**Background**

Our brand sells automation parts online to machine builders and maintenance shops. They need a double-acting pneumatic cylinder to ISO 15552, bore 32 mm and stroke 100 mm, that replaces any other make without rework. Most returns in this trade come from transit damage, wrong fit and hard end stops.

**Goals**

- At 6 bar, push, pull or lift a 30 kg load that runs in its own guides. Reach 1,000 mm/s unloaded.
- Stop up to 2 J softly at either end at 6 bar, adjustable from outside.
- Report both end positions to 24 V inputs with our T-slot switches (foot 6.3 mm wide, 24 mm long). Switches must be replaceable with a mounting flange fitted.
- Run 5,000 km on dry air, with 25 N across the rod shoulder at full stroke.
- Survive a 1 m drop in its carton, and stay identifiable for reorders and returns.

**Constraints**

- 194 mm between mounting faces, and a body within 50 mm square.
- Each end: four M6 threads for screws that enter up to 16 mm, on a 32.5 mm square, and a 30 d11 centring register.
- Rod 12 mm, with an M10 x 1.25 threaded end 22 mm long and 10 mm spanner flats. Its shoulder stands 26 mm ahead of the front face when retracted.
- G1/8 ports. Air connections and stop adjustment are reached from one side.
- Filtered air at 1 to 10 bar, 0 to 80 °C. No adjuster may come out under pressure.
- Mass below 1.1 kg.
- 20,000 a year, at a works cost of €30 or less with two switches.
- The maker is a mid-sized components firm with machining, moulding, casting, sheet-metal, forming, welding and finishing in house or close by, and the usual catalogue suppliers.

The designer's answer:

**What the air and the load ask**

The bore has 804 mm² of area, and 691 mm² on the rod side. At 6 bar that gives 482 N pushing and 414 N pulling. A 30 kg load weighs 294 N, so lifting takes 61% of the push or 71% of the pull. The rest covers friction and acceleration. The structure is sized for 10 bar, where the piston pushes with 804 N.

The 25 N side force acts 126 mm ahead of the front face at full stroke. The piston is then 47 mm behind that face. The piston guide carries 25 × 126 / 47 = 67 N, and the rod bearing carries the sum, 92 N.

**A smooth body with the tie rods inside**

A round tube with four bare tie rods would hold the pressure. But the switches would need clamps on the outside, and rods and clamps would take the knocks in transit. I choose an extruded 6063-T6 barrel, 46 mm square, with the tie rods in its corners. Two T-slots run along each of three sides, and the fourth side stays smooth for the label. Two slots on one side give each switch a slot of its own, so its lead can run to the far end without meeting the other switch.

The thinnest wall under pressure, between bore and slot, is 2.0 mm. At 10 bar its hoop stress is about 1 MPa × 16 / 2.0 = 8 MPa. At this volume a profile die pays, because the slots and corner channels then need no milling. The bore is honed and hard anodised.

**Where the 194 mm go**

Each cap takes 26 mm, which leaves 142 mm of barrel. Two cap spigots of 6 mm, a 25 mm piston and two 2.5 mm bumpers use 42 mm. The stroke is what remains: 100 mm.

The piston is short because the magnet sits under the wear ring. Side by side, the grooves for magnet, ring and two seals would need 8.2 + 11.6 + 7 = 26.8 mm before any land between them.

**One corner for two threads**

The mounting threads must lie on the 32.5 mm square, which is also the best place for the tie rods. Screws into tapped barrel ends would work, but they need eight tapped holes per barrel, and the mounting threads would still have to go into their heads. A steel sleeve nut does both jobs. It holds the tie rod at its inner end and takes the machine's M6 screw at its outer end.

The tie rod starts 17 mm from the mounting face, 1 mm beyond the 16 mm that the screw may use. Each nut is tightened to 3 N·m, which gives about 3 / (0.2 × 0.006) = 2.5 kN. Four hold 10 kN against 804 N of pressure. The 8 mm nut tails also enter 8.2 mm sockets in the barrel, which lines cap and barrel up within 0.4°.

**Caps that the price decides**

Milled from bar, a cap might take 12 minutes. At €50 an hour that is €10 each, or two thirds of the €30 for the pair. So the caps are die cast in A380, and machining is left to end faces, fits, threads and air holes. Iron castings would add about 0.3 kg and break the mass limit.

Die casting asks for draft: 1° on the corner bosses and about 2° in the main cores. A solid block around the port would be porous, so small cored pockets thin it. The recesses in the caps continue the slots. A 24 mm switch foot fits in the 26 mm cap, so a switch slides out and lifts away with a flange on.

**Cushions of 17 and 12 mm**

Rubber alone would bounce, and it can't be adjusted. Instead a 16 mm spear on each side of the piston enters a floating collar in the cap and traps air behind it. The air escapes past a needle.

The trapped air acts on 804 − 201 = 603 mm². If the needle holds it at 10 bar, it pushes back with 603 N. At the front the 482 N push opposes it, so 121 N remain, and 17 mm absorb 2.1 J. At the rear 189 N remain, and 12 mm absorb 2.3 J. A 12 mm cushion at the front would take less than 1.5 J.

On the way back the collar lifts off its seat and lets air through freely. Thin polyurethane bumpers take the last contact. The needle sits 1 mm below the port face, and a snap ring keeps it in the cap.

**Rod and piston**

The rod is stainless 420 bar, ground and roller burnished to 11.975 mm. It needs no plating, and the seal runs on its original skin. It runs in an oil-filled bronze bush 16 mm long, with 0.045 mm of play. The bush sees 92 / (12 × 16) = 0.5 MPa. The rod could run in bare cast aluminium, but not for 5,000 km on dry air.

The piston and both spears are turned from one piece of 6061-T6. Separate spears would allow a closed magnet ring, but they add joints and let the spears run out of true. The single piece takes a slit rubber magnet that opens over it. An M8 lock nut clamps it to the rod's shoulder. The nut is 12 mm across flats, because a 13 mm hexagon could touch the floating collar.

**Bought parts and leads**

Rod seal with wiper, bush, U-cups, collars, O-rings, magnet, lock nut, snap rings and switches are catalogue types or bought to size. Each switch lead lies in its slot under a soft cover and leaves through the far cap's recess.

**Assembly and service**

1. Press the bush into the front cap from the inside, and snap in the rod seal. Fit collars, O-rings, needles and snap rings to both caps.
2. Dress the piston, clamp it to the rod, grease everything and slide it into the barrel.
3. Fit the caps. Pass the tie rods through, each with one nut on, and tighten the other four nuts crosswise with threadlocker.
4. Test for leaks, then add switches, covers and label.

Switches and covers come off from outside. A 6 mm key opens the cylinder for new seals.

**Check against the brief**

- 30 kg at 6 bar: met, 294 N against 414 N in the weaker direction.
- 1,000 mm/s unloaded: to be tested. The narrowest fixed passage is 5 mm, where the air moves at about 41 m/s.
- 2 J at each end: missed by this sum, and to be tested. The 2.1 and 2.3 J assume 10 bar over the whole length of the cushion, but the trapped air uses part of it to reach 10 bar. Longer spears, or caps and collars worked out for more pressure, are needed before release. With 30 kg, 2 J means at most 0.36 m/s. A load lowered onto either stop adds 294 N, more than the 121 or 189 N to spare, so it needs an outside shock absorber, which the buyer has still to be asked about.
- End signals: to be tested. I estimate 3.5 mT at the switch, which closes at 2 to 3 mT, so the margin is thin. If it fails, the magnet must be stronger.
- Switch change with a flange on: met, 24 mm foot in a 26 mm cap.
- 5,000 km with 25 N across the rod: bearing pressures are low; life to be tested.
- Carton drop: to be tested. Nuts, needles and switches lie within the body, but the rod thread sticks out and needs protection in the carton.
- Identification: to be tested. A polyester label on the smooth side has room for the type, but its print isn't in the model yet and must outlast oil and wiping.
- Standard interfaces: met, with 194 mm between faces, M6 on 32.5 mm, 29.9 mm registers, M10 x 1.25 on a 12 mm rod, and G1/8. The body is 46 mm square, and the cylinder is 246 mm long retracted. The mounting threads begin 4.2 mm down, below the key socket, so a screw that enters 16 mm engages 11.8 mm.
- Ports and adjusters on one side, adjusters captive: met, a snap ring backs the thread against 28 N at 10 bar.
- 10 bar: met by calculation for barrel wall (8 MPa against a yield of about 170 MPa) and tie rod clamping; caps to be tested. At 1 bar the push is 80 N; running against friction is to be tested. 0 to 80 °C: to be tested. Aluminium grows more than steel, so at 80 °C the clamping loads on tie rods and piston are roughly twice those at 20 °C. Each nut head then puts about 5,000 / 27 = 185 MPa on its cast seat, above A380's yield of about 160 MPa, so the seat may settle. If tests show that, the heads must be wider or the torque lower.
- Mass: met, about 0.9 kg by estimate against 1.1 kg.
- €30: not costed, which must be done before release. Die-cast caps, the extruded barrel and headed nuts serve it.

The cylinder holds no load once vented, so the machine must secure a raised one.

design.py (build123d, millimetres) builds the pieces and their assembly, and ends with product, the parts list, where each made piece names the folder of its shop programs. Its other words: bodies: what moves as one, the first standing still; joins: how the copies of a body hold; joints: a tree, each at 0 in the pose drawn; holds_by: the pair that keeps a setting, or hand, or load; flexible: thin and springy; stops: copies that meet at the end of a range; cables: drawn only; order: each copy with the way it comes from, and how far; show: about six seconds of the product at work; stands: false if it is held, hung or bolted down; mounted: what a wall, door or bench holds; yearly: how many are made in a year; spec: the ratings, loads, sizes and flows of such a product; drives: what moves each axis; tools: tool points with their payload. Part 1 of 2:

FILE: design.py
"""Double-acting profile cylinder to ISO 15552, bore 32, stroke 100, magnetic, cushioned at both ends.

Pieces on the bore are built with Z along the bore and Y toward the ports.
"""
from math import cos, pi, radians, sin, sqrt, tan

from build123d import *


# Main sizes, ISO 15552
BORE = 32
STROKE = 100
SQUARE = 46
HALF = SQUARE / 2
BODY_L = 94 + STROKE
CAP_L = 26
BARREL_L = BODY_L - 2 * CAP_L
TIE_PITCH = 32.5
TIE_AT = TIE_PITCH / 2
REGISTER_D = 30 - 0.1  # 30 d11, for a bracket's 30 H11
FRONT_REGISTER_L = 5
REAR_REGISTER_L = 4
NOSE_L = 18
STAND_OUT = 26
FRONT_CUSHION = 17
REAR_CUSHION = 12
WORK_BAR = 6
MOST_BAR = 10
EDGE = 0.3
LEAD_IN = 0.5
TAP_LEAD = 2.5  # pitches by which a blind thread runs out beyond its full length

# Barrel
BARREL_R = 7.25
BORE_LEAD_L = 1  # 30 degree lead-in for the seals
BORE_LEAD = BORE_LEAD_L * tan(radians(30))
TIE_CHANNEL_D = 7.7
SOCKET_D, SOCKET_DEPTH = 8.2, 5  # at each end of a channel, for a sleeve nut's tail
SLOT_SIDES = (180, 270, 0)  # near side, underside, far side
SLOT_AT = 6.25
SLOT_MOUTH = 5.2  # T-slot for standard cylinder switches
SLOT_W, SLOT_DEPTH, SLOT_LIP, SLOT_R = 6.5, 5.5, 1.2, 1.5
VOID_H = 3.3  # two voids keep the walls even under the smooth face

# Caps, outside
CAP_DRAFT = 1
RECESS_DRAFT = 1.5
CHANNEL_PLAY = 0.3  # a side, so that a switch slides out through the cap
RECESS_W = 2 * (SLOT_AT + CHANNEL_PLAY) + SLOT_W
RECESS_FLOOR = 16.8
BOSS_ROLL = (0.1, 2.8)  # how far a boss's flank rolls in: at the barrel, at the mounting face
PAD_W = 31
PAD_RUN_OUT = 8  # degrees of the corner that the port pad's flank takes
ROOT_R, CREST_R = 1, 0.5
RIB_L, RIB_W, RIB_TIP_W, RIB_FALL = 11.5, 5.6, 4.3, 2.8
NOSE_ROOT_D, NOSE_TIP_D, NOSE_STEP_L, NOSE_CHAMFER = 27.4, 26.8, 1.3, 1
NOSE_BLEND_R, REGISTER_ROOT_R = 1, 0.4

# Caps, inside
SPIGOT_D, SPIGOT_L = BORE - 0.1, 6
SPIGOT_END = CAP_L + SPIGOT_L
BARREL_RING = (29.5, 1.5)  # O-ring bore and cord
SPIGOT_GROOVE_D, SPIGOT_GROOVE_W, SPIGOT_GROOVE_AT = 29.6, 2, CAP_L + 3.2
POCKET_D, POCKET_DRAFT, POCKET_R = 17.6, 1.8, 0.5  # close round the spear, so that its rim backs the collar
# Flutes in the pocket core out the corners, and lead air past the spear from the port and the valve
FLUTE_ANGLES, FLUTE_W, FLUTE_REACH = (39, 67, 135, 225, 315), 3, 10.5
CORE_DRAFT, CAST_STOCK = 5, 0.5
# Cored pockets, as a solid port block would be porous: (across, up, length, width, depth)
FACE_POCKETS = ((0, 17.9, 17, 4.4, 6.5), (4.8, 17.9, 7.2, 4.2, 12))  # in the mounting face
SEAM_POCKET = (0, 19.2, 19, 4, 4.3)  # under the barrel's end
KEEPER_D, KEEPER_T = 21.5, 1.2  # the lip that keeps the cushion collar
COLLAR_GROOVE_D, COLLAR_GROOVE_W = 23.6, 3.5
COLLAR_GROOVE_AT = SPIGOT_END - KEEPER_T - COLLAR_GROOVE_W
SEAL_D, SEAL_L = 20, 9
SEAL_FLOOR = SEAL_L - NOSE_L
SEAL_GROOVE_D, SEAL_GROOVE_W, SEAL_GROOVE_AT = 21.8, 2, 2
TIE_SEAT_D, TIE_SEAT_DEPTH = 10.4, 5
TIE_CORE_D, TIE_CORE_DRAFT = 8.8, 2.1  # cored from the barrel side
TIE_HOLE_D, TIE_HOLE_END = 8.1, TIE_SEAT_DEPTH + 1.5  # drilled to guide the sleeve nut

# Ports: G1/8 to ISO 228, with the 7.4 of full thread that ISO 16030 asks
PORT_AT, PORT_SIDE = 14, -5.5
PORT_D, PORT_PITCH, PORT_CORE_D, PORT_MOUTH_D = 9.728, 0.907, 8.8, 11
PORT_THREAD_L, PORT_DEPTH = 8, 12
PORT_TAP_DEPTH = PORT_THREAD_L + TAP_LEAD * PORT_PITCH
PASSAGE_D, PASSAGE_DEPTH = 5, 21

# Cushion valves; depths run down from the port face
VALVE_AT, VALVE_SIDE = 17, PORT_SIDE + 13
WELL_D, WELL_DEPTH = 7, 4.3  # bore and groove for a snap ring DIN 7993 B7, which keeps the screw in
RETAINER_WIRE, RETAINER_GAP, RETAINER_DEPTH = 0.8, 4, 1.6
RETAINER_GROOVE_D, RETAINER_GROOVE_W = WELL_D + RETAINER_WIRE, 0.9
RETAINER_GROOVE_DEPTH = RETAINER_DEPTH - RETAINER_WIRE / 2 + RETAINER_GROOVE_W
GLAND_D, GLAND_DEPTH = 6, 8.2
GLAND_MOUTH_D = WELL_D - 0.1  # 30 degree lead-in, wider than the O-ring
GLAND_PILOT_D, GLAND_PILOT_DEPTH = GLAND_D - 0.2, GLAND_DEPTH + 0.5
VALVE_D, VALVE_PITCH, VALVE_THREAD_DEPTH = 4, 0.5, 13.25
VALVE_TAP_DEPTH = VALVE_THREAD_DEPTH + TAP_LEAD * VALVE_PITCH
VALVE_CORE_D = VALVE_D - VALVE_PITCH
SEAT_DEPTH, THROAT_D, THROAT_DEPTH = 15.3, 1.6, 21.5
BYPASS_D, BYPASS_DEPTH = 1.7, 13.2
BYPASS_SIDE = sqrt(((COLLAR_GROOVE_D + SPIGOT_GROOVE_D) / 4) ** 2 - (HALF - BYPASS_DEPTH) ** 2)
TURNS_TO_SHUT, TURNS_TO_OPEN = 2, 1

# Cushion screw; lengths run down from its head
NEEDLE_SUNK = 1
NEEDLE_HEAD_D = 5
NEEDLE_HEAD_L = RETAINER_DEPTH - NEEDLE_SUNK + TURNS_TO_OPEN * VALVE_PITCH
NEEDLE_KEY, NEEDLE_KEY_DEPTH, NEEDLE_PILOT_DEPTH = 2, 2, 2.6
NEEDLE_SOCKET = NEEDLE_KEY + 0.04
# Wide open, the flange's bevel meets the snap ring and wedges it into its groove.
NEEDLE_FLANGE_D, NEEDLE_FLANGE_L, NEEDLE_BEVEL = WELL_D - 0.15, 0.9, 0.5
NEEDLE_BODY_D, NEEDLE_BODY_L = GLAND_D - 0.1, 5.3
NEEDLE_LAND_D = GLAND_PILOT_D - 0.15  # below the O-ring; it clears the pilot, so the cone seats first
NEEDLE_RING = (4.2, 1)  # O-ring bore and cord
NEEDLE_GROOVE_D, NEEDLE_GROOVE_W, NEEDLE_LAND_L = 4.4, 1.3, 0.6
NEEDLE_GROOVE_AT = NEEDLE_HEAD_L + NEEDLE_BODY_L - NEEDLE_LAND_L - NEEDLE_GROOVE_W / 2
NEEDLE_NECK_D, NEEDLE_NECK_L = 3.2, 1
NEEDLE_THREAD_FROM = NEEDLE_HEAD_L + NEEDLE_BODY_L + NEEDLE_NECK_L
NEEDLE_THREAD_TO = NEEDLE_THREAD_FROM + 3.8  # six turns stay engaged when wide open
NEEDLE_STEM_D, NEEDLE_ANGLE, NEEDLE_EDGE = 2.2, 15, 0.2
NEEDLE_SEAT_AT = SEAT_DEPTH - NEEDLE_SUNK - TURNS_TO_SHUT * VALVE_PITCH
NEEDLE_CONE_AT = NEEDLE_SEAT_AT - (NEEDLE_STEM_D - THROAT_D) / 2 / tan(radians(NEEDLE_ANGLE))
NEEDLE_L = NEEDLE_SEAT_AT + 1
NEEDLE_TIP_D = THROAT_D - 2 * (NEEDLE_L - NEEDLE_SEAT_AT) * tan(radians(NEEDLE_ANGLE))

# Rod bush: oil-filled sintered bronze, 12 E7 x 16 r7, pressed into an H7 seat from the pocket, up to a shoulder
ROD_D = 12
BUSH_SEAT_D, BUSH_L = 16, 16
BUSH_D = BUSH_SEAT_D + 0.035
BUSH_BORE = ROD_D + 0.045  # the press fit closes it to 12.02, which leaves the rod 0.045 of play
SHOULDER_D, SHOULDER_T = 14, 1.2
BUSH_AT = SEAL_FLOOR + SHOULDER_T
FRONT_POCKET_FLOOR = BUSH_AT + BUSH_L + LEAD_IN

# Piston, about its middle
PISTON_D, PISTON_L = 31.4, 25
PISTON_BORE = 9
PISTON_RAMP = 1.5  # starts inside the wear ring's bore, and opens the ring as it is pushed on
BUMPER_T = (BARREL_L - STROKE - 2 * SPIGOT_L - PISTON_L) / 2
BUMPER_D, BUMPER_BORE = 26.5, 14.6
VENTS, VENT_W, VENT_DEPTH = 6, 2.5, 0.7  # notches in bumpers and collars
COLLAR_D, COLLAR_L, COLLAR_LIP_AT = 23, 3.2, 2.7
SPEAR_D, SPEAR_TIP_D, SPEAR_TAPER_L = 16, 14.6, 2
SPEAR_BASE = PISTON_L / 2 + BUMPER_T + (SPIGOT_END - COLLAR_GROOVE_AT - COLLAR_LIP_AT) + SPEAR_TAPER_L
FRONT_SPEAR_END = SPEAR_BASE + FRONT_CUSHION
REAR_SPEAR_END = SPEAR_BASE + REAR_CUSHION
CUP_BORE, CUP_L, CUP_GROOVE_W, CUP_AT = 24, 3.25, 3.5, 7
LIP_PRESS = 0.25
WEAR_RING_D, WEAR_RING_BORE, WEAR_RING_W, WEAR_RING_GAP = BORE - 0.2, 29, 11.4, 1.5
WEAR_RING_DRAFT = 0.5
WEAR_GROOVE_W = WEAR_RING_W + 0.2
# At either stop the magnet gives 3.5 mT at the middle of that end's switch, which closes at 2 to 3.
MAGNET_D, MAGNET_BORE, MAGNET_W, MAGNET_GAP = 28.8, 20, 8, 0.5
MAGNET_GROOVE_W = MAGNET_W + 0.2
PISTON_AT = BODY_L - SPIGOT_END - BUMPER_T - PISTON_L / 2

# Piston rod, from its front shoulder; rod end to ISO 15552
ROD_RUN_D = ROD_D - 0.025  # ground and roller-burnished bar, 12 f7
ROD_THREAD_D, ROD_PITCH, ROD_THREAD_L = 10, 1.25, 22
ROD_TIP_CHAMFER, ROD_NECK_D, ROD_NECK_L = 1.5, 8.2, 3
ROD_CENTRE_D = 3.5
ROD_END_D, ROD_END_L, ROD_RAMP_L = 11.4, 6.6, 0.8
ROD_FLATS, ROD_FLATS_L, ROD_FLATS_R = 10, 6.8, 2
ROD_ROLL = 10
ROD_STEP_AT = STAND_OUT + PISTON_AT - FRONT_SPEAR_END
SHANK_D = PISTON_BORE - 0.04
ROD_RING = (7, 1.2)  # O-ring bore and cord
NUT_AT = STAND_OUT + PISTON_AT + REAR_SPEAR_END
SHANK_GROOVE_D, SHANK_GROOVE_W, SHANK_GROOVE_AT = 7.1, 1.6, NUT_AT - 12
# All-metal lock nut M8, at 7 N m; its small hexagon passes the floating collar's lip without touching
NUT_D, NUT_PITCH, NUT_FLATS, NUT_H = 8, 1.25, 12, 8
SHANK_END, ROD_TAIL = NUT_AT - 4, NUT_AT + NUT_H + 2 * NUT_PITCH
TAIL_NECK_D, TAIL_NECK_L, TAIL_NECK_R, TAIL_CHAMFER = 6.4, 3.5, 1, 0.9  # round-cornered thread relief

# Tie rods and sleeve nuts; mounting threads M6, 16 deep, to ISO 15552
TIE_D, TIE_THREAD_PITCH = 6, 1
# Tightened to 3 N m with threadlocker. The short threads keep a tie rod out of the 16 that mounting screws need.
TIE_L, TIE_THREAD_L = 160, 14
TIE_WIRE_D = 5.3  # h9; rolled and plated, it stays under the 5.324 pitch diameter of M6-6g
SLEEVE_HEAD_D, SLEEVE_HEAD_L, SLEEVE_KEY, SLEEVE_KEY_DEPTH = 10, 4.8, 6.1, 4
SLEEVE_D, SLEEVE_L = 8, 30  # the four tails dowel the cap to the barrel, within 0.4 degrees
SLEEVE_SUNK = TIE_SEAT_DEPTH - SLEEVE_HEAD_L

# Switches, slot covers and label
SWITCH_L, SWITCH_PLAY, SWITCH_SCREW_AT = 28, 0.2, 2.5
SWITCH_FOOT_L = 24  # shorter than a cap, so a switch lifts out of the recess with a flange on
SWITCH_SCREW_D, SWITCH_SCREW_L, SWITCH_SCREW_KEY = 3, 5, 1.5  # ISO 4026 M3x5
LEAD_D, LEAD_DEPTH = 2.8, 3.4
COVER_L = BARREL_L - SWITCH_L
COVER_W = SLOT_MOUTH + 0.4  # a soft strip, squeezed between the slot's lips
COVER_WALL, COVER_DEPTH, COVER_BARB, COVER_FOOT_W = 1.1, SLOT_DEPTH - 0.15, 0.3, 4.8
LABEL_L, LABEL_W, LABEL_R, LABEL_T = 32, 17, 1.5, 0.1
LABEL_AT = (48.5, 6)

FROM_BASE = (Align.CENTER, Align.CENTER, Align.MIN)
INWARD = (Align.MAX, Align.CENTER)
SEAM_FACE = Pos(Z=CAP_L) * Rot(Y=180)
PORT_PLANE = Plane((PORT_SIDE, HALF, PORT_AT), z_dir=(0, 1, 0))
VALVE_PLANE = Plane((VALVE_SIDE, HALF, VALVE_AT), z_dir=(0, 1, 0))


def half_section(*points):
    """Half the section of a round piece, from (diameter, z) points."""
    with BuildSketch(Plane.XZ) as section:
        with BuildLine():
            Polyline([(d / 2, z) for d, z in points], close=True)
        make_face()
    return section.sketch


def band(inner, outer, start, width):
    """Half the section of a plain ring or groove."""
    return half_section((inner, start), (outer, start), (outer, start + width), (inner, start + width))


def tee(mouth, width, depth):
    """Section of a switch slot: its mouth on the origin, its floor toward -X."""
    with BuildSketch() as section:
        with Locations((-SLOT_LIP, 0)):
            Rectangle(depth - SLOT_LIP, width, align=INWARD)
        fillet(section.vertices().group_by(Axis.X)[0], SLOT_R)
        Rectangle(SLOT_LIP, mouth, align=INWARD)
    return section.sketch


def barrel_section(bore):
    """The extruded profile."""
    slot = tee(SLOT_MOUTH, SLOT_W, SLOT_DEPTH)
    with BuildSketch() as section:
        RectangleRounded(SQUARE, SQUARE, BARREL_R)
        with Locations([Rot(Z=side) for side in SLOT_SIDES]):
            with Locations((HALF, SLOT_AT), (HALF, -SLOT_AT)):
                add(slot, mode=Mode.SUBTRACT)
        lips = [v for v in section.vertices()
                if max(abs(v.X), abs(v.Y)) > HALF - EDGE and min(abs(v.X), abs(v.Y)) < RECESS_W / 2]
        fillet(lips, EDGE)
        with Locations((0, HALF - SLOT_DEPTH + VOID_H / 2)):
            with GridLocations(2 * SLOT_AT, 0, 2, 1):
                SlotOverall(SLOT_W, VOID_H, mode=Mode.SUBTRACT)
        with GridLocations(TIE_PITCH, TIE_PITCH, 2, 2):
            Circle(TIE_CHANNEL_D / 2, mode=Mode.SUBTRACT)
        Circle(bore / 2, mode=Mode.SUBTRACT)
    return section.sketch


def make_barrel():
    drill_cone = (SOCKET_D - TIE_CHANNEL_D) / 2 / tan(radians(59))
    with BuildPart() as socket:
        revolve(half_section((0, 0), (SOCKET_D + 2 * BORE_LEAD, 0), (SOCKET_D, BORE_LEAD_L), (SOCKET_D, SOCKET_DEPTH),
                             (TIE_CHANNEL_D, SOCKET_DEPTH + drill_cone), (0, SOCKET_DEPTH + drill_cone)), Axis.Z)
    with BuildPart() as barrel:
        extrude(barrel_section(BORE), BARREL_L)
        for end, way in ((0, 1), (BARREL_L, -1)):
            lead_in = half_section((0, end), (BORE + 2 * BORE_LEAD, end),
                                   (BORE, end + way * BORE_LEAD_L), (0, end + way * BORE_LEAD_L))
            revolve(lead_in, Axis.Z, mode=Mode.SUBTRACT)
        with Locations(Plane.XY, Plane.YX.offset(-BARREL_L)):
            with GridLocations(TIE_PITCH, TIE_PITCH, 2, 2):
                add(socket.part, mode=Mode.SUBTRACT)
    return barrel.part


def cap_section(z):
    """A cap's outline at z from its mounting face: port pad, four bosses, three recesses."""
    depth = CAP_L - z
    side = HALF - depth * tan(radians(CAP_DRAFT))
    boss_r = side - TIE_AT
    wall = RECESS_W / 2 + depth * tan(radians(CAP_DRAFT))
    floor = RECESS_FLOOR - depth * tan(radians(RECESS_DRAFT))
    crest = side - BOSS_ROLL[0] - (BOSS_ROLL[1] - BOSS_ROLL[0]) * (depth / CAP_L) ** 2
    pad_foot = (TIE_AT + boss_r * sin(radians(PAD_RUN_OUT)), TIE_AT + boss_r * cos(radians(PAD_RUN_OUT)))
    with BuildSketch(Plane.XY.offset(z)) as section:
        with BuildLine():
            Polyline((0, HALF), (PAD_W / 2, HALF), pad_foot)
            RadiusArc(pad_foot, (side, TIE_AT), boss_r)
            TangentArc((side, TIE_AT), (crest, wall), tangent=(0, -1))
            Polyline((crest, wall), (floor, wall), (floor, -wall), (crest, -wall))
            TangentArc((side, -TIE_AT), (crest, -wall), tangent=(0, 1))
            RadiusArc((side, -TIE_AT), (TIE_AT, -side), boss_r)
            TangentArc((TIE_AT, -side), (wall, -crest), tangent=(-1, 0))
            Polyline((wall, -crest), (wall, -floor), (0, -floor))
            mirror(about=Plane.YZ)
        make_face()
        for out, radius in ((floor, ROOT_R), (crest, CREST_R)):
            corners = [v for v in section.vertices()
                       if (Vector(sorted((abs(v.X), abs(v.Y)))) - Vector(wall, out)).length < 0.01]
            fillet(corners, radius)
    return section.sketch


def rib_section(z):
    """Section of the rib that carries the land between two slots into the cap, on the +X side."""
    depth = CAP_L - z
    fade = 0.25 * depth / RIB_L + 0.75 * (depth / RIB_L) ** 2
    top = HALF - RIB_FALL * fade
    flank = (RIB_W - (RIB_W - RIB_TIP_W) * fade) / 2
    root = RECESS_FLOOR - depth * tan(radians(RECESS_DRAFT)) - 0.05
    with BuildSketch(Plane.XY.offset(z)) as section:
        with Locations((root, 0)):
            Rectangle(top - root, 2 * flank, align=(Align.MIN, Align.CENTER))
            Rectangle(ROOT_R, 2 * flank + 3 * ROOT_R, align=INWARD)
        fillet(section.vertices().group_by(Axis.X)[1].sort_by(Axis.Y)[1:3], ROOT_R)
        fillet(section.vertices().group_by(Axis.X)[-1], CREST_R)
    return section.sketch


def pocket_core(across, up, length, width, depth):
    """The drafted room of a pocket that opens at z = 0."""
    with BuildPart() as core:
        with BuildSketch(Plane.XY.offset(-CAST_STOCK)):
            with Locations((across, up)):
                SlotOverall(length, width)
        extrude(amount=depth + CAST_STOCK, taper=CORE_DRAFT)
        fillet(core.edges().group_by(Axis.Z)[-1], CREST_R)
    return core.part


def tie_core(start, end):
    """The drafted room of a tie hole between two heights."""
    start_d, end_d = (TIE_CORE_D + 2 * tan(radians(TIE_CORE_DRAFT)) * (z - TIE_SEAT_DEPTH) for z in (start, end))
    with BuildPart() as core:
        revolve(half_section((0, start), (start_d, start), (end_d, end), (0, end)), Axis.Z)
    return core.part


def spear_pocket(floor, mouth):
    """The cored room that takes a cushion spear, between two heights; its flutes go down to the mounting face's level."""
    floor_d, mouth_d = (POCKET_D + 2 * tan(radians(POCKET_DRAFT)) * (z - COLLAR_GROOVE_AT) for z in (floor, mouth))
    with BuildPart() as flute:
        with BuildSketch(Plane.XY.offset(mouth)):
            SlotOverall(FLUTE_REACH + (mouth_d - POCKET_D) / 2, FLUTE_W + mouth_d - POCKET_D, align=(Align.MIN, Align.CENTER))
        extrude(amount=-mouth, taper=POCKET_DRAFT)
        fillet(flute.edges().group_by(Axis.Z)[0], POCKET_R)
    with BuildPart() as pocket:
        revolve(half_section((0, floor), (floor_d, floor), (mouth_d, mouth), (0, mouth)), Axis.Z)
        fillet(pocket.edges().sort_by(Axis.Z)[0], POCKET_R)
        with Locations([Rot(Z=angle) for angle in FLUTE_ANGLES]):
            add(flute.part)
    return pocket.part


def cap_block(stock=0):
    """The cast body that both caps share, with so much stock on its two end faces."""
    with BuildPart() as rib:
        loft([rib_section(z) for z in (CAP_L - RIB_L, CAP_L - (RIB_L - stock) / 2, CAP_L + stock)])
    with BuildPart() as block:
        loft([cap_section(z) for z in (-stock, CAP_L / 2, CAP_L + stock)])
        with Locations([Rot(Z=side) for side in SLOT_SIDES]):
            add(rib.part)
    return block.part


def machined_cap():
    """What both caps have: spigot, collar groove, tie holes, port, cushion valve and bypass."""
    block, tie_hole = cap_block(), tie_core(TIE_HOLE_END, CAP_L)
    with BuildPart() as cap:
        add(block)
        # Spigot with the groove for the barrel's O-ring
        revolve(half_section((0, CAP_L), (SPIGOT_D, CAP_L), (SPIGOT_D, SPIGOT_END - LEAD_IN),
                             (SPIGOT_D - 2 * LEAD_IN, SPIGOT_END), (0, SPIGOT_END)), Axis.Z)
        revolve(band(SPIGOT_GROOVE_D, BORE, SPIGOT_GROOVE_AT - SPIGOT_GROOVE_W / 2, SPIGOT_GROOVE_W),
                Axis.Z, mode=Mode.SUBTRACT)
        # Groove in which the cushion collar floats
        keeper = SPIGOT_END - KEEPER_T
        revolve(half_section((0, COLLAR_GROOVE_AT), (COLLAR_GROOVE_D, COLLAR_GROOVE_AT), (COLLAR_GROOVE_D, keeper),
                             (KEEPER_D, keeper), (KEEPER_D, SPIGOT_END - EDGE), (KEEPER_D + 2 * EDGE, SPIGOT_END),
                             (0, SPIGOT_END)), Axis.Z, mode=Mode.SUBTRACT)
        # Pockets that keep the port block sound
        for pocket in FACE_POCKETS:
            add(pocket_core(*pocket), mode=Mode.SUBTRACT)
        with Locations(SEAM_FACE):
            add(pocket_core(*SEAM_POCKET), mode=Mode.SUBTRACT)
        # Tie holes, with the seats of the sleeve nuts
        with GridLocations(TIE_PITCH, TIE_PITCH, 2, 2):
            add(tie_hole, mode=Mode.SUBTRACT)
            with Locations(Plane.YX):
                CounterSinkHole(TIE_SEAT_D / 2, TIE_SEAT_D / 2 + EDGE, TIE_SEAT_DEPTH, 90)
                Hole(TIE_HOLE_D / 2, TIE_HOLE_END)
        # Port, and its passage to the pocket
        with Locations(PORT_PLANE):
            CounterSinkHole(PORT_D / 2, PORT_MOUTH_D / 2, PORT_TAP_DEPTH, 90)
            Hole(PORT_CORE_D / 2, PORT_DEPTH)
            Hole(PASSAGE_D / 2, PASSAGE_DEPTH)
        # Cushion valve: well with the snap ring's groove, gland, thread, chamber, and the throat into the pocket
        with Locations(VALVE_PLANE):
            CounterSinkHole(WELL_D / 2, WELL_D / 2 + EDGE, WELL_DEPTH, 90)
            with Locations((0, 0, -RETAINER_GROOVE_DEPTH)):
                Cylinder(RETAINER_GROOVE_D / 2, RETAINER_GROOVE_W, align=FROM_BASE, mode=Mode.SUBTRACT)
            with Locations((0, 0, -WELL_DEPTH)):
                CounterSinkHole(GLAND_D / 2, GLAND_MOUTH_D / 2, GLAND_DEPTH - WELL_DEPTH, 60)
            Hole(GLAND_PILOT_D / 2, GLAND_PILOT_DEPTH)
            Hole(VALVE_D / 2, VALVE_TAP_DEPTH)
            Hole(VALVE_CORE_D / 2, SEAT_DEPTH)
            Hole(THROAT_D / 2, THROAT_DEPTH)
        # Bypass from the cylinder's chamber to the valve
        with Locations((BYPASS_SIDE, HALF - BYPASS_DEPTH, VALVE_AT)):
            Cylinder(BYPASS_D / 2, SPIGOT_END - VALVE_AT, align=FROM_BASE, mode=Mode.SUBTRACT)
    return cap.part


def nose_section(*points):
    """Half the section of the nose, blended at both ends of its cast taper."""
    with BuildSketch(Plane.XZ) as section:
        with BuildLine():
            Polyline([(d / 2, z) for d, z in points], close=True)
        make_face()
        fillet(section.vertices().filter_by_position(Axis.X, NOSE_TIP_D / 2 - EDGE, NOSE_ROOT_D / 2 + EDGE), NOSE_BLEND_R)
    return section.sketch


def register_root():
    """Half the section of the blend between a register and its mounting face."""
    with BuildSketch(Plane.XZ) as section:
        with Locations((REGISTER_D / 2 + REGISTER_ROOT_R, -REGISTER_ROOT_R)):
            Rectangle(REGISTER_ROOT_R, REGISTER_ROOT_R, align=(Align.MAX, Align.MIN))
            Circle(REGISTER_ROOT_R, mode=Mode.SUBTRACT)
    return section.sketch


def make_front_cap():
    body = machined_cap()
    with BuildPart() as cap:
        add(body)
        # Register and nose
        revolve(nose_section((0, 0), (REGISTER_D, 0), (REGISTER_D, -FRONT_REGISTER_L),
                             (NOSE_ROOT_D, -FRONT_REGISTER_L - NOSE_STEP_L), (NOSE_TIP_D, NOSE_CHAMFER - NOSE_L),
                             (NOSE_TIP_D - 2 * NOSE_CHAMFER, -NOSE_L), (0, -NOSE_L)), Axis.Z)
        revolve(register_root(), Axis.Z)
        # Spear pocket, seal housing and bush seat
        add(spear_pocket(FRONT_POCKET_FLOOR, COLLAR_GROOVE_AT), mode=Mode.SUBTRACT)
        revolve(half_section((0, -NOSE_L), (SEAL_D + 2 * EDGE, -NOSE_L), (SEAL_D, LEAD_IN - NOSE_L), (SEAL_D, SEAL_FLOOR),
                             (SHOULDER_D, SEAL_FLOOR), (SHOULDER_D, BUSH_AT), (BUSH_SEAT_D, BUSH_AT), (BUSH_SEAT_D, BUSH_AT + BUSH_L),
                             (BUSH_SEAT_D + EDGE, FRONT_POCKET_FLOOR + POCKET_R), (0, FRONT_POCKET_FLOOR + POCKET_R)),
                Axis.Z, mode=Mode.SUBTRACT)
        revolve(band(SEAL_D, SEAL_GROOVE_D, SEAL_GROOVE_AT - NOSE_L, SEAL_GROOVE_W), Axis.Z, mode=Mode.SUBTRACT)
    return cap.part


def make_rear_cap():
    body = machined_cap()
    with BuildPart() as cap:
        add(body)
        revolve(half_section((0, 0), (REGISTER_D, 0), (REGISTER_D, LEAD_IN - REAR_REGISTER_L),
                             (REGISTER_D - 2 * LEAD_IN, -REAR_REGISTER_L), (0, -REAR_REGISTER_L)), Axis.Z)
        revolve(register_root(), Axis.Z)
        add(spear_pocket(0, COLLAR_GROOVE_AT), mode=Mode.SUBTRACT)
    return cap.part


def make_piston_rod():
    run_out = (ROD_THREAD_D - ROD_NECK_D) / 2
    with BuildPart() as rod:
        revolve(half_section(
            # Rod end: centre, thread, neck, shoulder and the ramp that spares the seal
            (0, ROD_CENTRE_D / 2 - ROD_THREAD_L), (ROD_CENTRE_D, -ROD_THREAD_L),
            (ROD_THREAD_D - 2 * ROD_TIP_CHAMFER, -ROD_THREAD_L), (ROD_THREAD_D, ROD_TIP_CHAMFER - ROD_THREAD_L),
            (ROD_THREAD_D, -ROD_NECK_L - run_out), (ROD_NECK_D, -ROD_NECK_L), (ROD_NECK_D, 0),
            (ROD_END_D - 2 * EDGE, 0), (ROD_END_D, EDGE), (ROD_END_D, ROD_END_L), (ROD_RUN_D, ROD_END_L + ROD_RAMP_L),
            # Piston end: shoulder, shank, neck and thread
            (ROD_RUN_D, ROD_STEP_AT), (SHANK_D, ROD_STEP_AT), (SHANK_D, SHANK_END - ROD_RAMP_L),
            (NUT_D, SHANK_END), (NUT_D, ROD_TAIL - TAIL_CHAMFER), (NUT_D - 2 * TAIL_CHAMFER, ROD_TAIL),
            (ROD_CENTRE_D, ROD_TAIL), (0, ROD_TAIL - ROD_CENTRE_D / 2)), Axis.Z)
        with BuildSketch(Plane.XZ):
            with Locations((TAIL_NECK_D / 2, SHANK_END)):
                RectangleRounded(ROD_D, TAIL_NECK_L, TAIL_NECK_R, align=(Align.MIN, Align.MIN))
        revolve(axis=Axis.Z, mode=Mode.SUBTRACT)
        revolve(band(SHANK_GROOVE_D, ROD_D, SHANK_GROOVE_AT - SHANK_GROOVE_W / 2, SHANK_GROOVE_W),
                Axis.Z, mode=Mode.SUBTRACT)
        # Spanner flats
        with BuildSketch(Plane.YZ):
            with Locations([(way * (ROD_FLATS + ROD_D) / 2, ROD_FLATS_L) for way in (-1, 1)]):
                RectangleRounded(ROD_D, ROD_FLATS_L + ROD_NECK_L, ROD_FLATS_R, align=(Align.CENTER, Align.MAX))
        extrude(amount=ROD_D / 2, both=True, mode=Mode.SUBTRACT)
    return rod.part


def make_piston():
    face = PISTON_L / 2
    with BuildPart() as piston:
        Cylinder(PISTON_D / 2, PISTON_L)
        chamfer(piston.edges().filter_by(GeomType.CIRCLE), PISTON_RAMP)
        for way, end in ((-1, FRONT_SPEAR_END), (1, REAR_SPEAR_END)):
            # Cushion spear, the bumper's groove at its root, and the U-cup's groove
            revolve(half_section((0, way * face), (SPEAR_D, way * face), (SPEAR_D, way * (end - SPEAR_TAPER_L)),
                                 (SPEAR_TIP_D, way * end), (0, way * end)), Axis.Z)
            revolve(band(BUMPER_BORE, BORE, way * face, way * BUMPER_T), Axis.Z, mode=Mode.SUBTRACT)
            revolve(band(CUP_BORE, BORE, way * CUP_AT, way * CUP_GROOVE_W), Axis.Z, mode=Mode.SUBTRACT)
        revolve(band(WEAR_RING_BORE, BORE, -WEAR_GROOVE_W / 2, WEAR_GROOVE_W), Axis.Z, mode=Mode.SUBTRACT)
        revolve(band(MAGNET_BORE, BORE, -MAGNET_GROOVE_W / 2, MAGNET_GROOVE_W), Axis.Z, mode=Mode.SUBTRACT)
        with Locations(Plane.XY.offset(REAR_SPEAR_END), Plane.YX.offset(FRONT_SPEAR_END)):
            CounterSinkHole(PISTON_BORE / 2, PISTON_BORE / 2 + EDGE, FRONT_SPEAR_END, 60)
    return piston.part


def make_bumper():
    flare = VENT_DEPTH * tan(radians(15))
    with BuildPart() as bumper:
        revolve(half_section((BUMPER_BORE, 0), (BUMPER_D, 0), (BUMPER_D - 2 * EDGE, BUMPER_T), (BUMPER_BORE, BUMPER_T)), Axis.Z)
        # Notches let air onto the whole piston while it rests on the cap
        with BuildSketch(*[Plane.YZ.rotated((0, 0, k * 360 / VENTS)) for k in range(VENTS)]):
            Polygon((-VENT_W / 2, BUMPER_T - VENT_DEPTH), (VENT_W / 2, BUMPER_T - VENT_DEPTH),
                    (VENT_W / 2 + flare, BUMPER_T), (-VENT_W / 2 - flare, BUMPER_T), align=None)
        extrude(amount=BUMPER_D, mode=Mode.SUBTRACT)
    return bumper.part


def make_wear_ring():
    rim, draft = WEAR_RING_W / 2, WEAR_RING_W * tan(radians(WEAR_RING_DRAFT))
    with BuildPart() as ring:
        revolve(half_section((WEAR_RING_D - draft, -rim), (WEAR_RING_D, 0), (WEAR_RING_D - draft, rim),
                             (WEAR_RING_BORE + draft, rim), (WEAR_RING_BORE, 0), (WEAR_RING_BORE + draft, -rim)), Axis.Z)
        # Lead-ins and a slit let it open over the piston
        chamfer(ring.edges().filter_by(GeomType.CIRCLE).group_by(SortBy.RADIUS)[1], LEAD_IN)
        with Locations((0, WEAR_RING_D / 2)):
            Box(WEAR_RING_GAP, WEAR_RING_D / 2, WEAR_RING_W, mode=Mode.SUBTRACT)
    return ring.part


def make_tie_rod():
    with BuildPart() as rod:
        Cylinder(TIE_WIRE_D / 2, TIE_L - 2 * TIE_THREAD_L)
        with Locations((0, 0, (TIE_L - TIE_THREAD_L) / 2), (0, 0, (TIE_THREAD_L - TIE_L) / 2)):
            Cylinder(TIE_D / 2, TIE_THREAD_L)
        rims = rod.edges().filter_by(GeomType.CIRCLE).sort_by(Axis.Z)
        chamfer([rims[0], rims[-1]], LEAD_IN)
    return rod.part


def make_sleeve_nut():
    with BuildPart() as nut:
        revolve(half_section((TIE_D, 0), (SLEEVE_HEAD_D - 2 * EDGE, 0), (SLEEVE_HEAD_D, EDGE), (SLEEVE_HEAD_D, SLEEVE_HEAD_L),
                             (SLEEVE_D, SLEEVE_HEAD_L), (SLEEVE_D, SLEEVE_L - 2 * LEAD_IN), (SLEEVE_D - 2 * EDGE, SLEEVE_L),
                             (TIE_D, SLEEVE_L)), Axis.Z)
        with BuildSketch():
            RegularPolygon(SLEEVE_KEY / 2, 6, major_radius=False)
        extrude(amount=SLEEVE_KEY_DEPTH, mode=Mode.SUBTRACT)
    return nut.part


def make_cushion_screw():
    flange_end, body_end = NEEDLE_HEAD_L + NEEDLE_FLANGE_L, NEEDLE_HEAD_L + NEEDLE_BODY_L
    with BuildPart() as screw:
        revolve(half_section(
            (0, 0), (NEEDLE_HEAD_D - 2 * NEEDLE_EDGE, 0), (NEEDLE_HEAD_D, -NEEDLE_EDGE), (NEEDLE_HEAD_D, -NEEDLE_HEAD_L),
            (NEEDLE_FLANGE_D - 2 * NEEDLE_BEVEL, -NEEDLE_HEAD_L), (NEEDLE_FLANGE_D, -NEEDLE_HEAD_L - NEEDLE_BEVEL),
            (NEEDLE_FLANGE_D, -flange_end),
            (NEEDLE_BODY_D, -flange_end), (NEEDLE_BODY_D, -NEEDLE_GROOVE_AT), (NEEDLE_LAND_D, -NEEDLE_GROOVE_AT),
            (NEEDLE_LAND_D, -body_end), (VALVE_D, -body_end),
            (VALVE_D, EDGE - NEEDLE_THREAD_TO), (VALVE_D - 2 * EDGE, -NEEDLE_THREAD_TO), (NEEDLE_STEM_D, -NEEDLE_THREAD_TO),
            (NEEDLE_STEM_D, -NEEDLE_CONE_AT), (NEEDLE_TIP_D, -NEEDLE_L), (0, -NEEDLE_L)), Axis.Z)
        revolve(band(NEEDLE_NECK_D, GLAND_D, -NEEDLE_THREAD_FROM, NEEDLE_NECK_L), Axis.Z, mode=Mode.SUBTRACT)
        revolve(band(NEEDLE_GROOVE_D, GLAND_D, -NEEDLE_GROOVE_AT - NEEDLE_GROOVE_W / 2, NEEDLE_GROOVE_W),
                Axis.Z, mode=Mode.SUBTRACT)
        # Key socket, over a pilot hole with room for the chips
        point = NEEDLE_KEY / 2 / tan(radians(59))
        revolve(half_section((0, 0), (NEEDLE_KEY, 0), (NEEDLE_KEY, -NEEDLE_PILOT_DEPTH), (0, -NEEDLE_PILOT_DEPTH - point)),
                Axis.Z, mode=Mode.SUBTRACT)
        with BuildSketch():
            RegularPolygon(NEEDLE_SOCKET / 2, 6, major_radius=False)
        extrude(amount=-NEEDLE_KEY_DEPTH, mode=Mode.SUBTRACT)
    return screw.part


def cover_section():
    """A channel whose barbed legs stand on the slot's floor and catch under its lips; the switch's lead runs between them."""
    side = COVER_W / 2
    with BuildSketch() as section:
        with BuildLine():
            Polyline((0, 0), (0, side), (-SLOT_LIP, side), (-SLOT_LIP, side + COVER_BARB),
                     (-SLOT_LIP - EDGE, side + COVER_BARB), (-COVER_DEPTH, COVER_FOOT_W / 2),
                     (-COVER_DEPTH, side - COVER_WALL), (-COVER_WALL, side - COVER_WALL), (-COVER_WALL, 0))
            mirror(about=Plane.XZ)
        make_face()
        fillet(section.vertices().group_by(Axis.X)[-1] + section.vertices().group_by(Axis.X)[-2], EDGE)
    return section.sketch


def make_slot_cover():
    with BuildPart() as cover:
        extrude(cover_section(), COVER_L, dir=(0, 0, 1))
    return cover.part


def make_label():
    with BuildPart() as label:
        with BuildSketch():
            RectangleRounded(LABEL_L, LABEL_W, LABEL_R)
        extrude(amount=LABEL_T)
    return label.part


# Bought parts

def make_rod_seal():
    """Seal and wiper in one ring, 12 x 20 x 9, with a bead that snaps into the nose."""
    lip, bead = ROD_D - 2 * LIP_PRESS, SEAL_GROOVE_D - 0.2
    with BuildPart() as seal:
        revolve(half_section(
            # Face ring, bead and outer lip
            (SEAL_D - 3.4, 0.2), (SEAL_D - 0.2, 0.2), (SEAL_D, SEAL_GROOVE_AT), (bead, SEAL_GROOVE_AT),
            (bead, SEAL_GROOVE_AT + 0.7), (SEAL_D, SEAL_GROOVE_AT + SEAL_GROOVE_W), (SEAL_D, SEAL_L - 3),
            (SEAL_D + 2 * LIP_PRESS, SEAL_L - 0.7), (SEAL_D - 0.2, SEAL_L), (SEAL_D - 2, SEAL_L),
            # Pressure groove and rod lip
            (SEAL_D - 3.2, SEAL_L - 3.5), (ROD_D + 2.8, SEAL_L - 3.5), (ROD_D + 1.8, SEAL_L - 0.8),
            (ROD_D + 0.2, SEAL_L - 0.8), (lip, SEAL_L - 1.3), (ROD_D + 0.3, SEAL_L - 3.5),
            # Wiper lip and the groove round it
            (ROD_D + 0.3, 2.5), (lip, 0.3), (ROD_D, 0), (ROD_D + 1.8, 0), (ROD_D + 2.4, 2.3), (SEAL_D - 3.8, 2.3)), Axis.Z)
    return seal.part


def make_rod_bush():
    with BuildPart() as bush:
        Cylinder(BUSH_D / 2, BUSH_L, align=FROM_BASE)
        Hole(BUSH_BORE / 2)
        chamfer(bush.edges().filter_by(GeomType.CIRCLE), EDGE)
    return bush.part


def make_piston_seal():
    """U-cup 32 x 24 x 3.25, its heel on z = 0."""
    with BuildPart() as seal:
        revolve(half_section(
            (CUP_BORE, 0), (BORE - 0.8, 0), (BORE + 2 * LIP_PRESS, CUP_L - 0.7), (BORE - 0.2, CUP_L), (BORE - 1.6, CUP_L),
            (BORE - 3.2, 1.4), (CUP_BORE + 2.8, 1.4), (CUP_BORE + 1.8, CUP_L), (CUP_BORE + 0.2, CUP_L),
            (CUP_BORE - 2 * LIP_PRESS, CUP_L - 0.7)), Axis.Z)
    return seal.part


def make_cushion_collar():
    """Seals with its plain face on z = 0; pushed the other way, it passes air round its rim and through its notches."""
    with BuildPart() as collar:
        revolve(half_section(
            (SPEAR_D + 0.4, 0), (COLLAR_D, 0), (COLLAR_D, COLLAR_L), (COLLAR_D - 2.2, COLLAR_L), (COLLAR_D - 2.6, 1.4),
            (SPEAR_D + 2.2, 1.4), (SPEAR_D + 1.4, COLLAR_L), (SPEAR_D + 0.4, COLLAR_L),
            (SPEAR_D - 2 * LIP_PRESS, COLLAR_LIP_AT)), Axis.Z)
        with BuildSketch(Plane.XY.offset(COLLAR_L)):
            with PolarLocations(COLLAR_D / 2, VENTS):
                Rectangle(COLLAR_L, VENT_W)
        extrude(amount=-VENT_DEPTH, mode=Mode.SUBTRACT)
    return collar.part


def make_screw_retainer():
    """Round wire snap ring for bores, as it sits in its groove."""
    with BuildPart() as retainer:
        with BuildSketch(Plane.XZ):
            with Locations((WELL_D / 2, 0)):
                Circle(RETAINER_WIRE / 2)
        revolve(axis=Axis.Z, revolution_arc=360 * (1 - RETAINER_GAP / (pi * WELL_D)))
    return retainer.part


def make_magnet_ring():
    """A slit rubber magnet: it opens over the one-piece piston and closes on its groove, either way round."""
    with BuildPart() as magnet:
        revolve(band(MAGNET_BORE, MAGNET_D, -MAGNET_W / 2, MAGNET_W), Axis.Z)
        with Locations((0, -MAGNET_D / 2)):
            Box(MAGNET_GAP, MAGNET_D / 2, MAGNET_W, mode=Mode.SUBTRACT)
    return magnet.part


def make_o_ring(bore, cord):
    with BuildPart() as ring:
        Torus((bore + cord) / 2, cord / 2)
    return ring.part


def make_piston_nut():
    corners = NUT_FLATS / cos(radians(30)) + 1
    bevel = (corners - NUT_FLATS) / 2 * tan(radians(30))
    with BuildPart() as nut:
        with BuildSketch():
            RegularPolygon(NUT_FLATS / 2, 6, major_radius=False)
        extrude(amount=NUT_H)
        revolve(half_section((NUT_D, 0), (NUT_FLATS - 0.1, 0), (corners, bevel), (corners, NUT_H - bevel),
                             (NUT_FLATS - 0.1, NUT_H), (NUT_D, NUT_H)), Axis.Z, mode=Mode.INTERSECT)
    return nut.part


def make_reed_switch():
    with BuildPart() as switch:
        extrude(tee(SLOT_MOUTH - SWITCH_PLAY, SLOT_W - SWITCH_PLAY, SLOT_DEPTH - SWITCH_PLAY), SWITCH_FOOT_L)
        # The lead's outlet passes between the slot's lips
        with BuildSketch(Plane.XY.offset(SWITCH_FOOT_L)):
            Rectangle(LEAD_DEPTH + LEAD_D / 2 + SWITCH_PLAY, SLOT_MOUTH - SWITCH_PLAY, align=INWARD)
        extrude(amount=SWITCH_L - SWITCH_FOOT_L)
        with Locations(Plane((0, 0, SWITCH_SCREW_AT), z_dir=(1, 0, 0))):
            Hole(SWITCH_SCREW_D / 2)
    return switch.part


def make_switch_screw():
    with BuildPart() as screw:
        Cylinder(SWITCH_SCREW_D / 2, SWITCH_SCREW_L, align=(Align.CENTER, Align.CENTER, Align.MAX))
        chamfer(screw.edges().sort_by(Axis.Z)[0], EDGE)
        with BuildSketch():
            RegularPolygon(SWITCH_SCREW_KEY / 2, 6, major_radius=False)
        extrude(amount=-2, mode=Mode.SUBTRACT)
    return screw.part

# The two mounting faces. The rear cap is turned end for end, so port and cushion screw swap sides.
FRONT = Plane((0, 0, HALF), x_dir=(0, 1, 0), z_dir=(1, 0, 0)).location
REAR = Plane((BODY_L, 0, HALF), x_dir=(0, -1, 0), z_dir=(-1, 0, 0)).location
ENDS = (FRONT, REAR)
ROD = FRONT * Pos(Z=-STAND_OUT)
PISTON = FRONT * Pos(Z=PISTON_AT)
PISTON_SIDES = (PISTON * Rot(Y=180), PISTON)
CORNERS = [Pos(x * TIE_AT, y * TIE_AT) for y in (1, -1) for x in (-1, 1)]
PORTS = ((PORT_AT, PORT_SIDE), (BODY_L - PORT_AT, -PORT_SIDE))
VALVES = ((VALVE_AT, VALVE_SIDE), (BODY_L - VALVE_AT, -VALVE_SIDE))
# The near slots, each from the end at which its switch sits
SLOTS = (FRONT * Pos(-HALF, SLOT_AT, CAP_L) * Rot(Z=180), REAR * Pos(HALF, -SLOT_AT, CAP_L))

if __name__ == "__main__":
    tie_rod, sleeve_nut = make_tie_rod(), make_sleeve_nut()
    bumper, piston_seal, collar = make_bumper(), make_piston_seal(), make_cushion_collar()
    needle, retainer = make_cushion_screw(), make_screw_retainer()
    barrel_ring, needle_ring = make_o_ring(*BARREL_RING), make_o_ring(*NEEDLE_RING)
    switch, switch_screw, cover = make_reed_switch(), make_switch_screw(), make_slot_cover()
    assembly = Compound(children=[
        FRONT * Pos(Z=CAP_L) * make_barrel(),  # Barrel-1
        FRONT * make_front_cap(),  # Front cap-1
        REAR * make_rear_cap(),  # Rear cap-1
        *[FRONT * corner * Pos(Z=BODY_L / 2) * tie_rod for corner in CORNERS],  # Tie rod
        *[end * corner * Pos(Z=SLEEVE_SUNK) * sleeve_nut for end in ENDS for corner in CORNERS],  # Sleeve nut
        FRONT * Pos(Z=BUSH_AT) * make_rod_bush(),  # Rod bush-1
        FRONT * Pos(Z=-NOSE_L) * make_rod_seal(),  # Rod seal-1
        *[end * Pos(Z=SPIGOT_GROOVE_AT) * barrel_ring for end in ENDS],  # Barrel O-ring
        *[end * Pos(Z=COLLAR_GROOVE_AT) * collar for end in ENDS],  # Cushion collar
        *[Pos(x, y, SQUARE - NEEDLE_SUNK) * needle for x, y in VALVES],  # Cushion screw
        *[Pos(x, y, SQUARE - NEEDLE_SUNK - NEEDLE_GROOVE_AT) * needle_ring for x, y in VALVES],  # Screw O-ring
        *[Pos(x, y, SQUARE - RETAINER_DEPTH) * retainer for x, y in VALVES],  # Screw retainer
        ROD * Rot(Z=ROD_ROLL) * make_piston_rod(),  # Piston rod-1
        ROD * Pos(Z=SHANK_GROOVE_AT) * make_o_ring(*ROD_RING),  # Piston O-ring-1
        ROD * Pos(Z=NUT_AT) * make_piston_nut(),  # Piston nut-1
        PISTON * make_piston(),  # Piston-1
        PISTON * make_magnet_ring(),  # Magnet ring-1
        PISTON * make_wear_ring(),  # Wear ring-1
        *[side * Pos(Z=CUP_AT) * piston_seal for side in PISTON_SIDES],  # Piston seal
        *[side * Pos(Z=PISTON_L / 2) * bumper for side in PISTON_SIDES],  # Bumper
        *[slot * switch for slot in SLOTS],  # Reed switch
        *[slot * Pos(SWITCH_SCREW_L - SLOT_DEPTH, 0, SWITCH_SCREW_AT) * Rot(Y=90) * switch_screw for slot in SLOTS],  # Switch screw
        *[slot * Pos(Z=SWITCH_L) * cover for slot in SLOTS],  # Slot cover
        Pos(*LABEL_AT, SQUARE) * make_label(),  # Label-1
    ])

PUSH_PER_BAR = pi / 4 * BORE ** 2 / 10
AHEAD, BEHIND, ABOVE, BELOW, NEAR = [-1, 0, 0], [1, 0, 0], [0, 0, 1], [0, 0, -1], [0, -1, 0]


def put(copies, way, travel):
    """A step of the assembly."""
    return {"put": [copies] if isinstance(copies, str) else copies, "from": way, "travel": travel}


def cap_steps(n, inner_side):
    """What goes into either cap before it meets the barrel."""
    return [put(f"Cushion collar-{n}", inner_side, 15),
            put(f"Barrel O-ring-{n}", inner_side, 15),
            put(f"@needle {n}", ABOVE, 25),
            put(f"Screw retainer-{n}", ABOVE, 10)]


product = {
    "name": "Pneumatic cylinder ISO 15552, 32 x 100",
    "yearly": 20000,
    "pieces": {
        "Barrel": {"folder": "barrel", "material": "aluminium 6063-T6", "finish": "anodised aluminium"},
        **{name: {"folder": folder, "material": "aluminium A380", "finish": "#aaab9f matt cast aluminium", "threads": [
            {"male": False, "d": VALVE_D, "pitch": VALVE_PITCH, "from": [VALVE_SIDE, HALF - GLAND_PILOT_DEPTH, VALVE_AT],
             "to": [VALVE_SIDE, HALF - VALVE_TAP_DEPTH, VALVE_AT]},
            {"male": False, "d": PORT_D, "pitch": PORT_PITCH, "from": [PORT_SIDE, HALF, PORT_AT],
             "to": [PORT_SIDE, HALF - PORT_TAP_DEPTH, PORT_AT]}]}
           for name, folder in (("Front cap", "front_cap"), ("Rear cap", "rear_cap"))},
        "Tie rod": {"folder": "tie_rod", "material": "steel C45", "finish": "zinc steel", "threads": [
            {"male": True, "d": TIE_D, "pitch": TIE_THREAD_PITCH, "from": [0, 0, way * TIE_L / 2],
             "to": [0, 0, way * (TIE_L / 2 - TIE_THREAD_L)]} for way in (-1, 1)]},
        "Sleeve nut": {"folder": "sleeve_nut", "material": "cold-heading steel C10C", "finish": "#7d7f7a zinc steel", "threads": [
            {"male": False, "d": TIE_D, "pitch": TIE_THREAD_PITCH, "from": [0, 0, SLEEVE_KEY_DEPTH], "to": [0, 0, SLEEVE_L]}]},
        "Piston rod": {"folder": "piston_rod", "material": "stainless steel 420", "finish": "polished stainless steel", "threads": [
            {"male": True, "d": ROD_THREAD_D, "pitch": ROD_PITCH, "from": [0, 0, -ROD_THREAD_L], "to": [0, 0, -ROD_NECK_L]},
            {"male": True, "d": NUT_D, "pitch": NUT_PITCH, "from": [0, 0, ROD_TAIL], "to": [0, 0, SHANK_END + TAIL_NECK_L]}]},
        "Piston": {"folder": "piston", "material": "aluminium 6061-T6", "finish": "aluminium"},
        "Wear ring": {"folder": "wear_ring", "material": "acetal (POM)", "finish": "white plastic", "flexible": True},
        "Bumper": {"folder": "bumper", "material": "TPU", "finish": "#c8922d plastic"},
        "Cushion screw": {"folder": "cushion_screw", "material": "brass C360", "finish": "nickel", "threads": [
            {"male": True, "d": VALVE_D, "pitch": VALVE_PITCH, "from": [0, 0, -NEEDLE_THREAD_FROM], "to": [0, 0, -NEEDLE_THREAD_TO]}]},
        "Slot cover": {"folder": "slot_cover", "material": "TPE", "finish": "#aeb1b7 plastic"},
        "Label": {"folder": "label", "material": "PET", "finish": "white plastic"},
        "Rod seal": {"bought": "pneumatic rod lip seal with wiper 12 x 20 x 9, polyurethane", "material": "TPU",
                     "finish": "#5f6b62 plastic", "grams": 1.6},
        "Rod bush": {"bought": "self-lubricating plain bush 12 E7 x 16 r7 x 16, sintered bronze, die-sized and oil-impregnated",
                     "material": "sintered bronze", "finish": "bronze", "grams": 9.6},
        "Piston seal": {"bought": "pneumatic U-cup lip seal 32 x 24 x 3.25, polyurethane", "material": "TPU",
                        "finish": "#c8922d plastic", "grams": 1.1},
        "Cushion collar": {"bought": "pneumatic cushioning lip seal for a 16 spear, polyurethane", "material": "TPU",
                           "finish": "#c8922d plastic", "grams": 0.5},
        "Magnet ring": {"bought": f"slit ring magnet {MAGNET_D} x {MAGNET_BORE} x {MAGNET_W}, nitrile-bonded ferrite, magnetised axially",
                        "material": "rubber NBR", "finish": "dark grey plastic", "grams": 9.7},
        "Screw retainer": {"bought": "round wire snap ring for bores DIN 7993 B7", "material": "spring steel",
                           "finish": "blackened steel", "grams": 0.07, "flexible": True},
        "Barrel O-ring": {"bought": "ORING {}x{}".format(*BARREL_RING), "material": "rubber NBR"},
        "Piston O-ring": {"bought": "ORING {}x{}".format(*ROD_RING), "material": "rubber NBR"},
        "Screw O-ring": {"bought": "ORING {}x{}".format(*NEEDLE_RING), "material": "rubber FKM"},
        "Piston nut": {"bought": "all-metal lock nut M8, 12 across flats, 8 high", "material": "steel", "finish": "zinc steel",
                       "grams": 4.6, "threads": [{"male": False, "d": NUT_D, "pitch": NUT_PITCH, "from": [0, 0, 0], "to": [0, 0, NUT_H]}]},
        "Reed switch": {"bought": "T-slot reed switch CST-220, two-wire, 10 to 110 V 250 mA", "material": "PA6",
                        "finish": "black plastic", "grams": 3, "threads": [
            {"male": False, "d": SWITCH_SCREW_D, "pitch": 0.5, "from": [0, 0, SWITCH_SCREW_AT],
             "to": [SWITCH_PLAY - SLOT_DEPTH, 0, SWITCH_SCREW_AT]}]},
        "Switch screw": {"bought": "ISO4026 M3x5", "finish": "blackened steel"},
    },
    "bodies": {
        "cylinder": ["Barrel-1"],
        "rod": ["Piston rod-1", "Piston-1", "Piston nut-1", "Piston O-ring-1", "Magnet ring-1",
                "Wear ring-1", "Piston seal-1", "Piston seal-2", "Bumper-1", "Bumper-2"],
        "front needle": ["Cushion screw-1", "Screw O-ring-1"],
        "rear needle": ["Cushion screw-2", "Screw O-ring-2"],
    },
    "joins": [
        ["Rod bush-1", "Front cap-1", "press"],
        ["Rod seal-1", "Front cap-1", "snap"],
        ["Screw retainer-1", "Front cap-1", "snap"],
        ["Screw retainer-2", "Rear cap-1", "snap"],
        ["Magnet ring-1", "Piston-1", "snap"],
        ["Wear ring-1", "Piston-1", "snap"],
        ["Slot cover-1", "Barrel-1", "snap"],
        ["Slot cover-2", "Barrel-1", "snap"],
        ["Label-1", "Barrel-1", "glue"],
    ],
    "joints": [
        # Air drives the slide; the round piston leaves the rod free to spin.
        {"name": "rod", "type": "turn-slide", "on": "cylinder", "moves": "rod", "at": [0, 0, HALF], "axis": AHEAD,
         "range": [0, STROKE]},
        *[{"name": f"{end} cushion", "type": "screw", "on": "cylinder", "moves": f"{end} needle", "at": [x, y, SQUARE],
           "axis": ABOVE, "pitch": VALVE_PITCH, "range": [-360 * TURNS_TO_SHUT, 360 * TURNS_TO_OPEN],
           "holds_by": [f"Screw O-ring-{n}", f"{end.title()} cap-1"]}
          for n, end, (x, y) in zip((1, 2), ("front", "rear"), VALVES)],
    ],
    "stops": [
        {"joint": "rod.slide", "at": 0, "between": ["Bumper-2", "Rear cap-1"]},
        {"joint": "rod.slide", "at": STROKE, "between": ["Bumper-1", "Front cap-1"]},
        {"joint": "front cushion", "at": -360 * TURNS_TO_SHUT, "between": ["Cushion screw-1", "Front cap-1"]},
        {"joint": "front cushion", "at": 360 * TURNS_TO_OPEN, "between": ["Cushion screw-1", "Screw retainer-1"]},
        {"joint": "rear cushion", "at": -360 * TURNS_TO_SHUT, "between": ["Cushion screw-2", "Rear cap-1"]},
        {"joint": "rear cushion", "at": 360 * TURNS_TO_OPEN, "between": ["Cushion screw-2", "Screw retainer-2"]},
    ],
